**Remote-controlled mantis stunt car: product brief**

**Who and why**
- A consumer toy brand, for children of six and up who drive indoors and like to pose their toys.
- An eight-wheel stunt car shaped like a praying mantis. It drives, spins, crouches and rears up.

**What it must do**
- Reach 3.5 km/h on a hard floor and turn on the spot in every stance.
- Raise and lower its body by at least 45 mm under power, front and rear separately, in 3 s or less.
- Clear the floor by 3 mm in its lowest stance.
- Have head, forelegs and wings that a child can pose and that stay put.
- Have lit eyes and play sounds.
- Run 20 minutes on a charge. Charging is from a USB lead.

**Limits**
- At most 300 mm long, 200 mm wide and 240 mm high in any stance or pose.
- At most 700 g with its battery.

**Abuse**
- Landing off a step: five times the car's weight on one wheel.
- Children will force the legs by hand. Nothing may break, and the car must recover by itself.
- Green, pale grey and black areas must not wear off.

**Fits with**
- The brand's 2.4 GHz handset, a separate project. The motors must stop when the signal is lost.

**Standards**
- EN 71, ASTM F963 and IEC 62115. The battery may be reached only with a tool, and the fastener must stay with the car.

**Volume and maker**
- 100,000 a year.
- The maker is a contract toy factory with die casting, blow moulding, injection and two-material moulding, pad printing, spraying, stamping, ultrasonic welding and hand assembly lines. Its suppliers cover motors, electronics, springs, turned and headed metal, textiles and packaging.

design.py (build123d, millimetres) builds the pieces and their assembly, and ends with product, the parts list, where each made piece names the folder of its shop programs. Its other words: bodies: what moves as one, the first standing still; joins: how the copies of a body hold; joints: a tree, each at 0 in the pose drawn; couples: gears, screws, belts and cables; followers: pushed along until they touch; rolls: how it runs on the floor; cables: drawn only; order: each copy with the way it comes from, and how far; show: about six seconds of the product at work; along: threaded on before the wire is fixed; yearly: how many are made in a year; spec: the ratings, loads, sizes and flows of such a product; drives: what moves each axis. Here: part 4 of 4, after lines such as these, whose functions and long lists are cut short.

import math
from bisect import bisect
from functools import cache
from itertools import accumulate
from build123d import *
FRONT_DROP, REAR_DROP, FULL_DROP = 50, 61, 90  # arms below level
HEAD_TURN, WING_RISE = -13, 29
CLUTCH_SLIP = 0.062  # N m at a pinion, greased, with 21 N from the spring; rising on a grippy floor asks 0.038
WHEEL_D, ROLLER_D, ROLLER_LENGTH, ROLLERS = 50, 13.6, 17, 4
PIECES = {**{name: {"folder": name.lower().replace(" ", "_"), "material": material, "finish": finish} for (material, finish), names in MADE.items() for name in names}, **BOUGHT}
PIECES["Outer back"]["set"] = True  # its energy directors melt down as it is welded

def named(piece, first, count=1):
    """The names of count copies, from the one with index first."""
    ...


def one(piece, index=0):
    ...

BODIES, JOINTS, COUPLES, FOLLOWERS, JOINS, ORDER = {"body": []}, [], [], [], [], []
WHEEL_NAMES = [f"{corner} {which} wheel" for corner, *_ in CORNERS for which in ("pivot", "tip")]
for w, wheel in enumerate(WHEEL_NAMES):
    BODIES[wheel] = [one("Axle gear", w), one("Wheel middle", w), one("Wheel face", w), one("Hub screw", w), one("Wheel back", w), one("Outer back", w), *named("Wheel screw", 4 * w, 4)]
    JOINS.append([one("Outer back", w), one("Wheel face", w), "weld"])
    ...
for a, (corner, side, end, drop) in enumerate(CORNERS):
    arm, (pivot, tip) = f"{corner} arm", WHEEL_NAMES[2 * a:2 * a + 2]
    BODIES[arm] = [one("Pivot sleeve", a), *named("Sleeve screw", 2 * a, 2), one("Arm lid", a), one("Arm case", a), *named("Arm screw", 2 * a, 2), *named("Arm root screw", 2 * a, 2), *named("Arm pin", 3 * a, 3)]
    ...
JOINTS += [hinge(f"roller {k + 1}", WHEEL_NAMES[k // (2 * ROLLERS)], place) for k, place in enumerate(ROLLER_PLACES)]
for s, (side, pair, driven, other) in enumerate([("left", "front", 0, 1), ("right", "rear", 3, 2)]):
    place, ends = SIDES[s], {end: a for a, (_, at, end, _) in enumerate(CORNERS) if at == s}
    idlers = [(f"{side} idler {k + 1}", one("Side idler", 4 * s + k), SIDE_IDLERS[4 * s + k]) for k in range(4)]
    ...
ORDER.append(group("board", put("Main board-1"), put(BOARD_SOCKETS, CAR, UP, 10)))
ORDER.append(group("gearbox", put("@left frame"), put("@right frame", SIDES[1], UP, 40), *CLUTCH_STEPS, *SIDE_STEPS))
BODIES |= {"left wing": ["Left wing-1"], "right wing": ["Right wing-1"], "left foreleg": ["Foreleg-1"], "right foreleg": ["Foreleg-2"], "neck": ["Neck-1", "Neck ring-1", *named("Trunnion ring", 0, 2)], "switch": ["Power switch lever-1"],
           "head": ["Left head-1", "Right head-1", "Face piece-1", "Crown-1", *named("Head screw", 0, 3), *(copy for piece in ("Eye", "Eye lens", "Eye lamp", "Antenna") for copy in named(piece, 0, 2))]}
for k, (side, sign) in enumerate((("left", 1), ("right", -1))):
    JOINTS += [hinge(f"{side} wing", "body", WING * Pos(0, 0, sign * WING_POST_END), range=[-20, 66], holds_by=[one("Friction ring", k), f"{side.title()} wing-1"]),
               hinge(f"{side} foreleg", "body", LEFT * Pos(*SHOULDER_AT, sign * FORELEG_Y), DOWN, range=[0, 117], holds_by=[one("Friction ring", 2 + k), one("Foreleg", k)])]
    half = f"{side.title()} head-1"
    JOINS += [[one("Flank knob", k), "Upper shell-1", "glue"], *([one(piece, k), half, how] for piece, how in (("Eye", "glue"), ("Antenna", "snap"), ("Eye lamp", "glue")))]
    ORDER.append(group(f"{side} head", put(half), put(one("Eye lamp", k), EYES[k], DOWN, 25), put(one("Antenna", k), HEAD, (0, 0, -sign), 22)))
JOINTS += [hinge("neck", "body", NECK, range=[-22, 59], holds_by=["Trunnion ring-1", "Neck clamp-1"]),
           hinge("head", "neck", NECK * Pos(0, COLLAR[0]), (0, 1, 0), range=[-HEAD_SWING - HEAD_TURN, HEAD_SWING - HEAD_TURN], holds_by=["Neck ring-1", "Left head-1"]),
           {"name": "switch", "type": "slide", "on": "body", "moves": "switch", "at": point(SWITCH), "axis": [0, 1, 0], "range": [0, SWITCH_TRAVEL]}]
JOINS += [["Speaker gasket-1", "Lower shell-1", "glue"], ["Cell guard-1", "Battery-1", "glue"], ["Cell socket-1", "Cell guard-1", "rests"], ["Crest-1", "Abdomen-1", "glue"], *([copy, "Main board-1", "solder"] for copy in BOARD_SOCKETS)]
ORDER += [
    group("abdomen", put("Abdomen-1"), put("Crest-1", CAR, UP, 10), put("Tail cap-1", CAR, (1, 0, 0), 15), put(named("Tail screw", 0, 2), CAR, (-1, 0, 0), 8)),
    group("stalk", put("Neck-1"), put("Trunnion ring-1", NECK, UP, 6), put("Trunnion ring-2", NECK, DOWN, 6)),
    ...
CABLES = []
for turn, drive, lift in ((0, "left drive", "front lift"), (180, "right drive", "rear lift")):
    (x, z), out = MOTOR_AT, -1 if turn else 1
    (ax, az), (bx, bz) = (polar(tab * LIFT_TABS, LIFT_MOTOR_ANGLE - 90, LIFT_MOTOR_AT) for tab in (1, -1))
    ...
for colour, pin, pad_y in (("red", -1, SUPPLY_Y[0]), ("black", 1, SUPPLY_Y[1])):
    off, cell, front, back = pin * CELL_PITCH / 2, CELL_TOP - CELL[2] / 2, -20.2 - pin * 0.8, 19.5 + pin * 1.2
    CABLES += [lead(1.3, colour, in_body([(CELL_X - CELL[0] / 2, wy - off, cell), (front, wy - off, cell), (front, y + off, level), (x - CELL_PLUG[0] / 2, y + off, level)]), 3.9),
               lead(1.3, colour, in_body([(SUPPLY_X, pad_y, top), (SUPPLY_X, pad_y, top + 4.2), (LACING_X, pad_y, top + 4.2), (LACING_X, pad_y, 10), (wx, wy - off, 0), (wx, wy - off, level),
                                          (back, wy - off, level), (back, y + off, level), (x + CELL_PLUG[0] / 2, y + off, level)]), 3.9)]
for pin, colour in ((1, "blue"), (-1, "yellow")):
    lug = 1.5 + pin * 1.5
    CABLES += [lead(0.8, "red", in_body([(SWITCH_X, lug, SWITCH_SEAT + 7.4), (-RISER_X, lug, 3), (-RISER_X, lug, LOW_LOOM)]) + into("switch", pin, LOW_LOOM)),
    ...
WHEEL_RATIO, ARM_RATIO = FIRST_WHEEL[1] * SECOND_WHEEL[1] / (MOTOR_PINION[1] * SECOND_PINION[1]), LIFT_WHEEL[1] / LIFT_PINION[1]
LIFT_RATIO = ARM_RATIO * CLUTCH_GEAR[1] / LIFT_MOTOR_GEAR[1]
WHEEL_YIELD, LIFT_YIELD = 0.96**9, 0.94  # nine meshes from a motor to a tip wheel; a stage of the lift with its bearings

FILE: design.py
product = {
    "name": "Mantis eight-wheel stunt RC toy car", "yearly": 100000, "pieces": PIECES, "bodies": BODIES, "joins": JOINS, "joints": JOINTS, "couples": COUPLES, "followers": FOLLOWERS, "order": ORDER,
    # Rails. Cell, 3.7 V, 4.7 A for the moment that all motors start (it gives 9): through its 5 A plug and 22 AWG leads soldered to the board, then a resettable fuse of 3 A, with a diode against a reversed cell.
    # Switched rail, 60 mA, through the slide switch on 30 AWG: the two eye lamps (68 ohm, 10 mA each, 30 AWG) and an AP2127, whose 3 V feed the controller and the 2.4 GHz receiver.
    # Each motor has a bridge of four MOSFETs behind a gate buffer, and a pair of 26 AWG leads to the 3 A socket of its name. A drive motor takes 0.5 A running and 1.5 A stalled,
    # a lift motor 0.7 A as it starts and 0.4 A while its clutches slip. With the switch off, the bridges brake and take nothing.
    # The controller reads both drive currents on shunts, cuts a stalled motor after a second until the stick is let go, and brakes before it reverses. The speaker (0.29 A, 30 AWG) has one AO3400A, and 4.7 ohm in series.
    # Motors (JST EH), switch (JST PH), lamps (JST ZH, both with the anode on pin 1) and speaker (PicoBlade) each have a plug that fits none of the others' sockets.
    # The motors stop when the handset's signal is lost; a toy has no stop button.
    "cables": CABLES,
    "drives": [
        *({"joint": f"front {side} pivot wheel", "by": [one("Drive motor", s), one("Drive motor shaft", s)], "rated": 0.0007 * WHEEL_RATIO * WHEEL_YIELD, "peak": 0.0025 * WHEEL_RATIO * WHEEL_YIELD,  # stalled
           "speed": 13000 * 6 / WHEEL_RATIO} for s, side in enumerate(("left", "right"))),
        *({"joint": arm, "by": [one("Lift motor", s), one("Lift motor shaft", s)], "rated": 0.054 * LIFT_RATIO * LIFT_YIELD**2, "peak": 2 * CLUTCH_SLIP * ARM_RATIO * LIFT_YIELD,  # the clutches slip first
           "speed": 50 * 6 / LIFT_RATIO} for s, arm in enumerate(("front left arm", "rear right arm")))],
    "rolls": {"along": [-1, 0, 0], "wheels": [[WHEEL_NAMES[1], *named("Roller tyre", 2 * ROLLERS, 2 * ROLLERS)]], "driven_by": WHEEL_NAMES[1]},
    "show": [{"light": True, "seconds": 0.3}, {"move": {"front left pivot wheel": 360, "front right pivot wheel": -360}, "seconds": 1.8, "steady": True},
             {"move": {"front left arm": -FRONT_DROP, "rear right arm": -REAR_DROP, "left wing": -15, "right wing": -15}, "seconds": 1.2},
             {"move": {"front left arm": 0, "rear right arm": 0, "left wing": 25, "right wing": 25, "left foreleg": 30, "right foreleg": 30}, "seconds": 1.2},
             {"move": {"front left pivot wheel": 0, "front right pivot wheel": 0, "head": -2 * HEAD_TURN, "left wing": 0, "right wing": 0, "left foreleg": 0, "right foreleg": 0}, "seconds": 1.8, "steady": True}],
    "spec": {"grams": 550, "volts": 3.7, "watts": 5, "run_hours": 0.33},
}
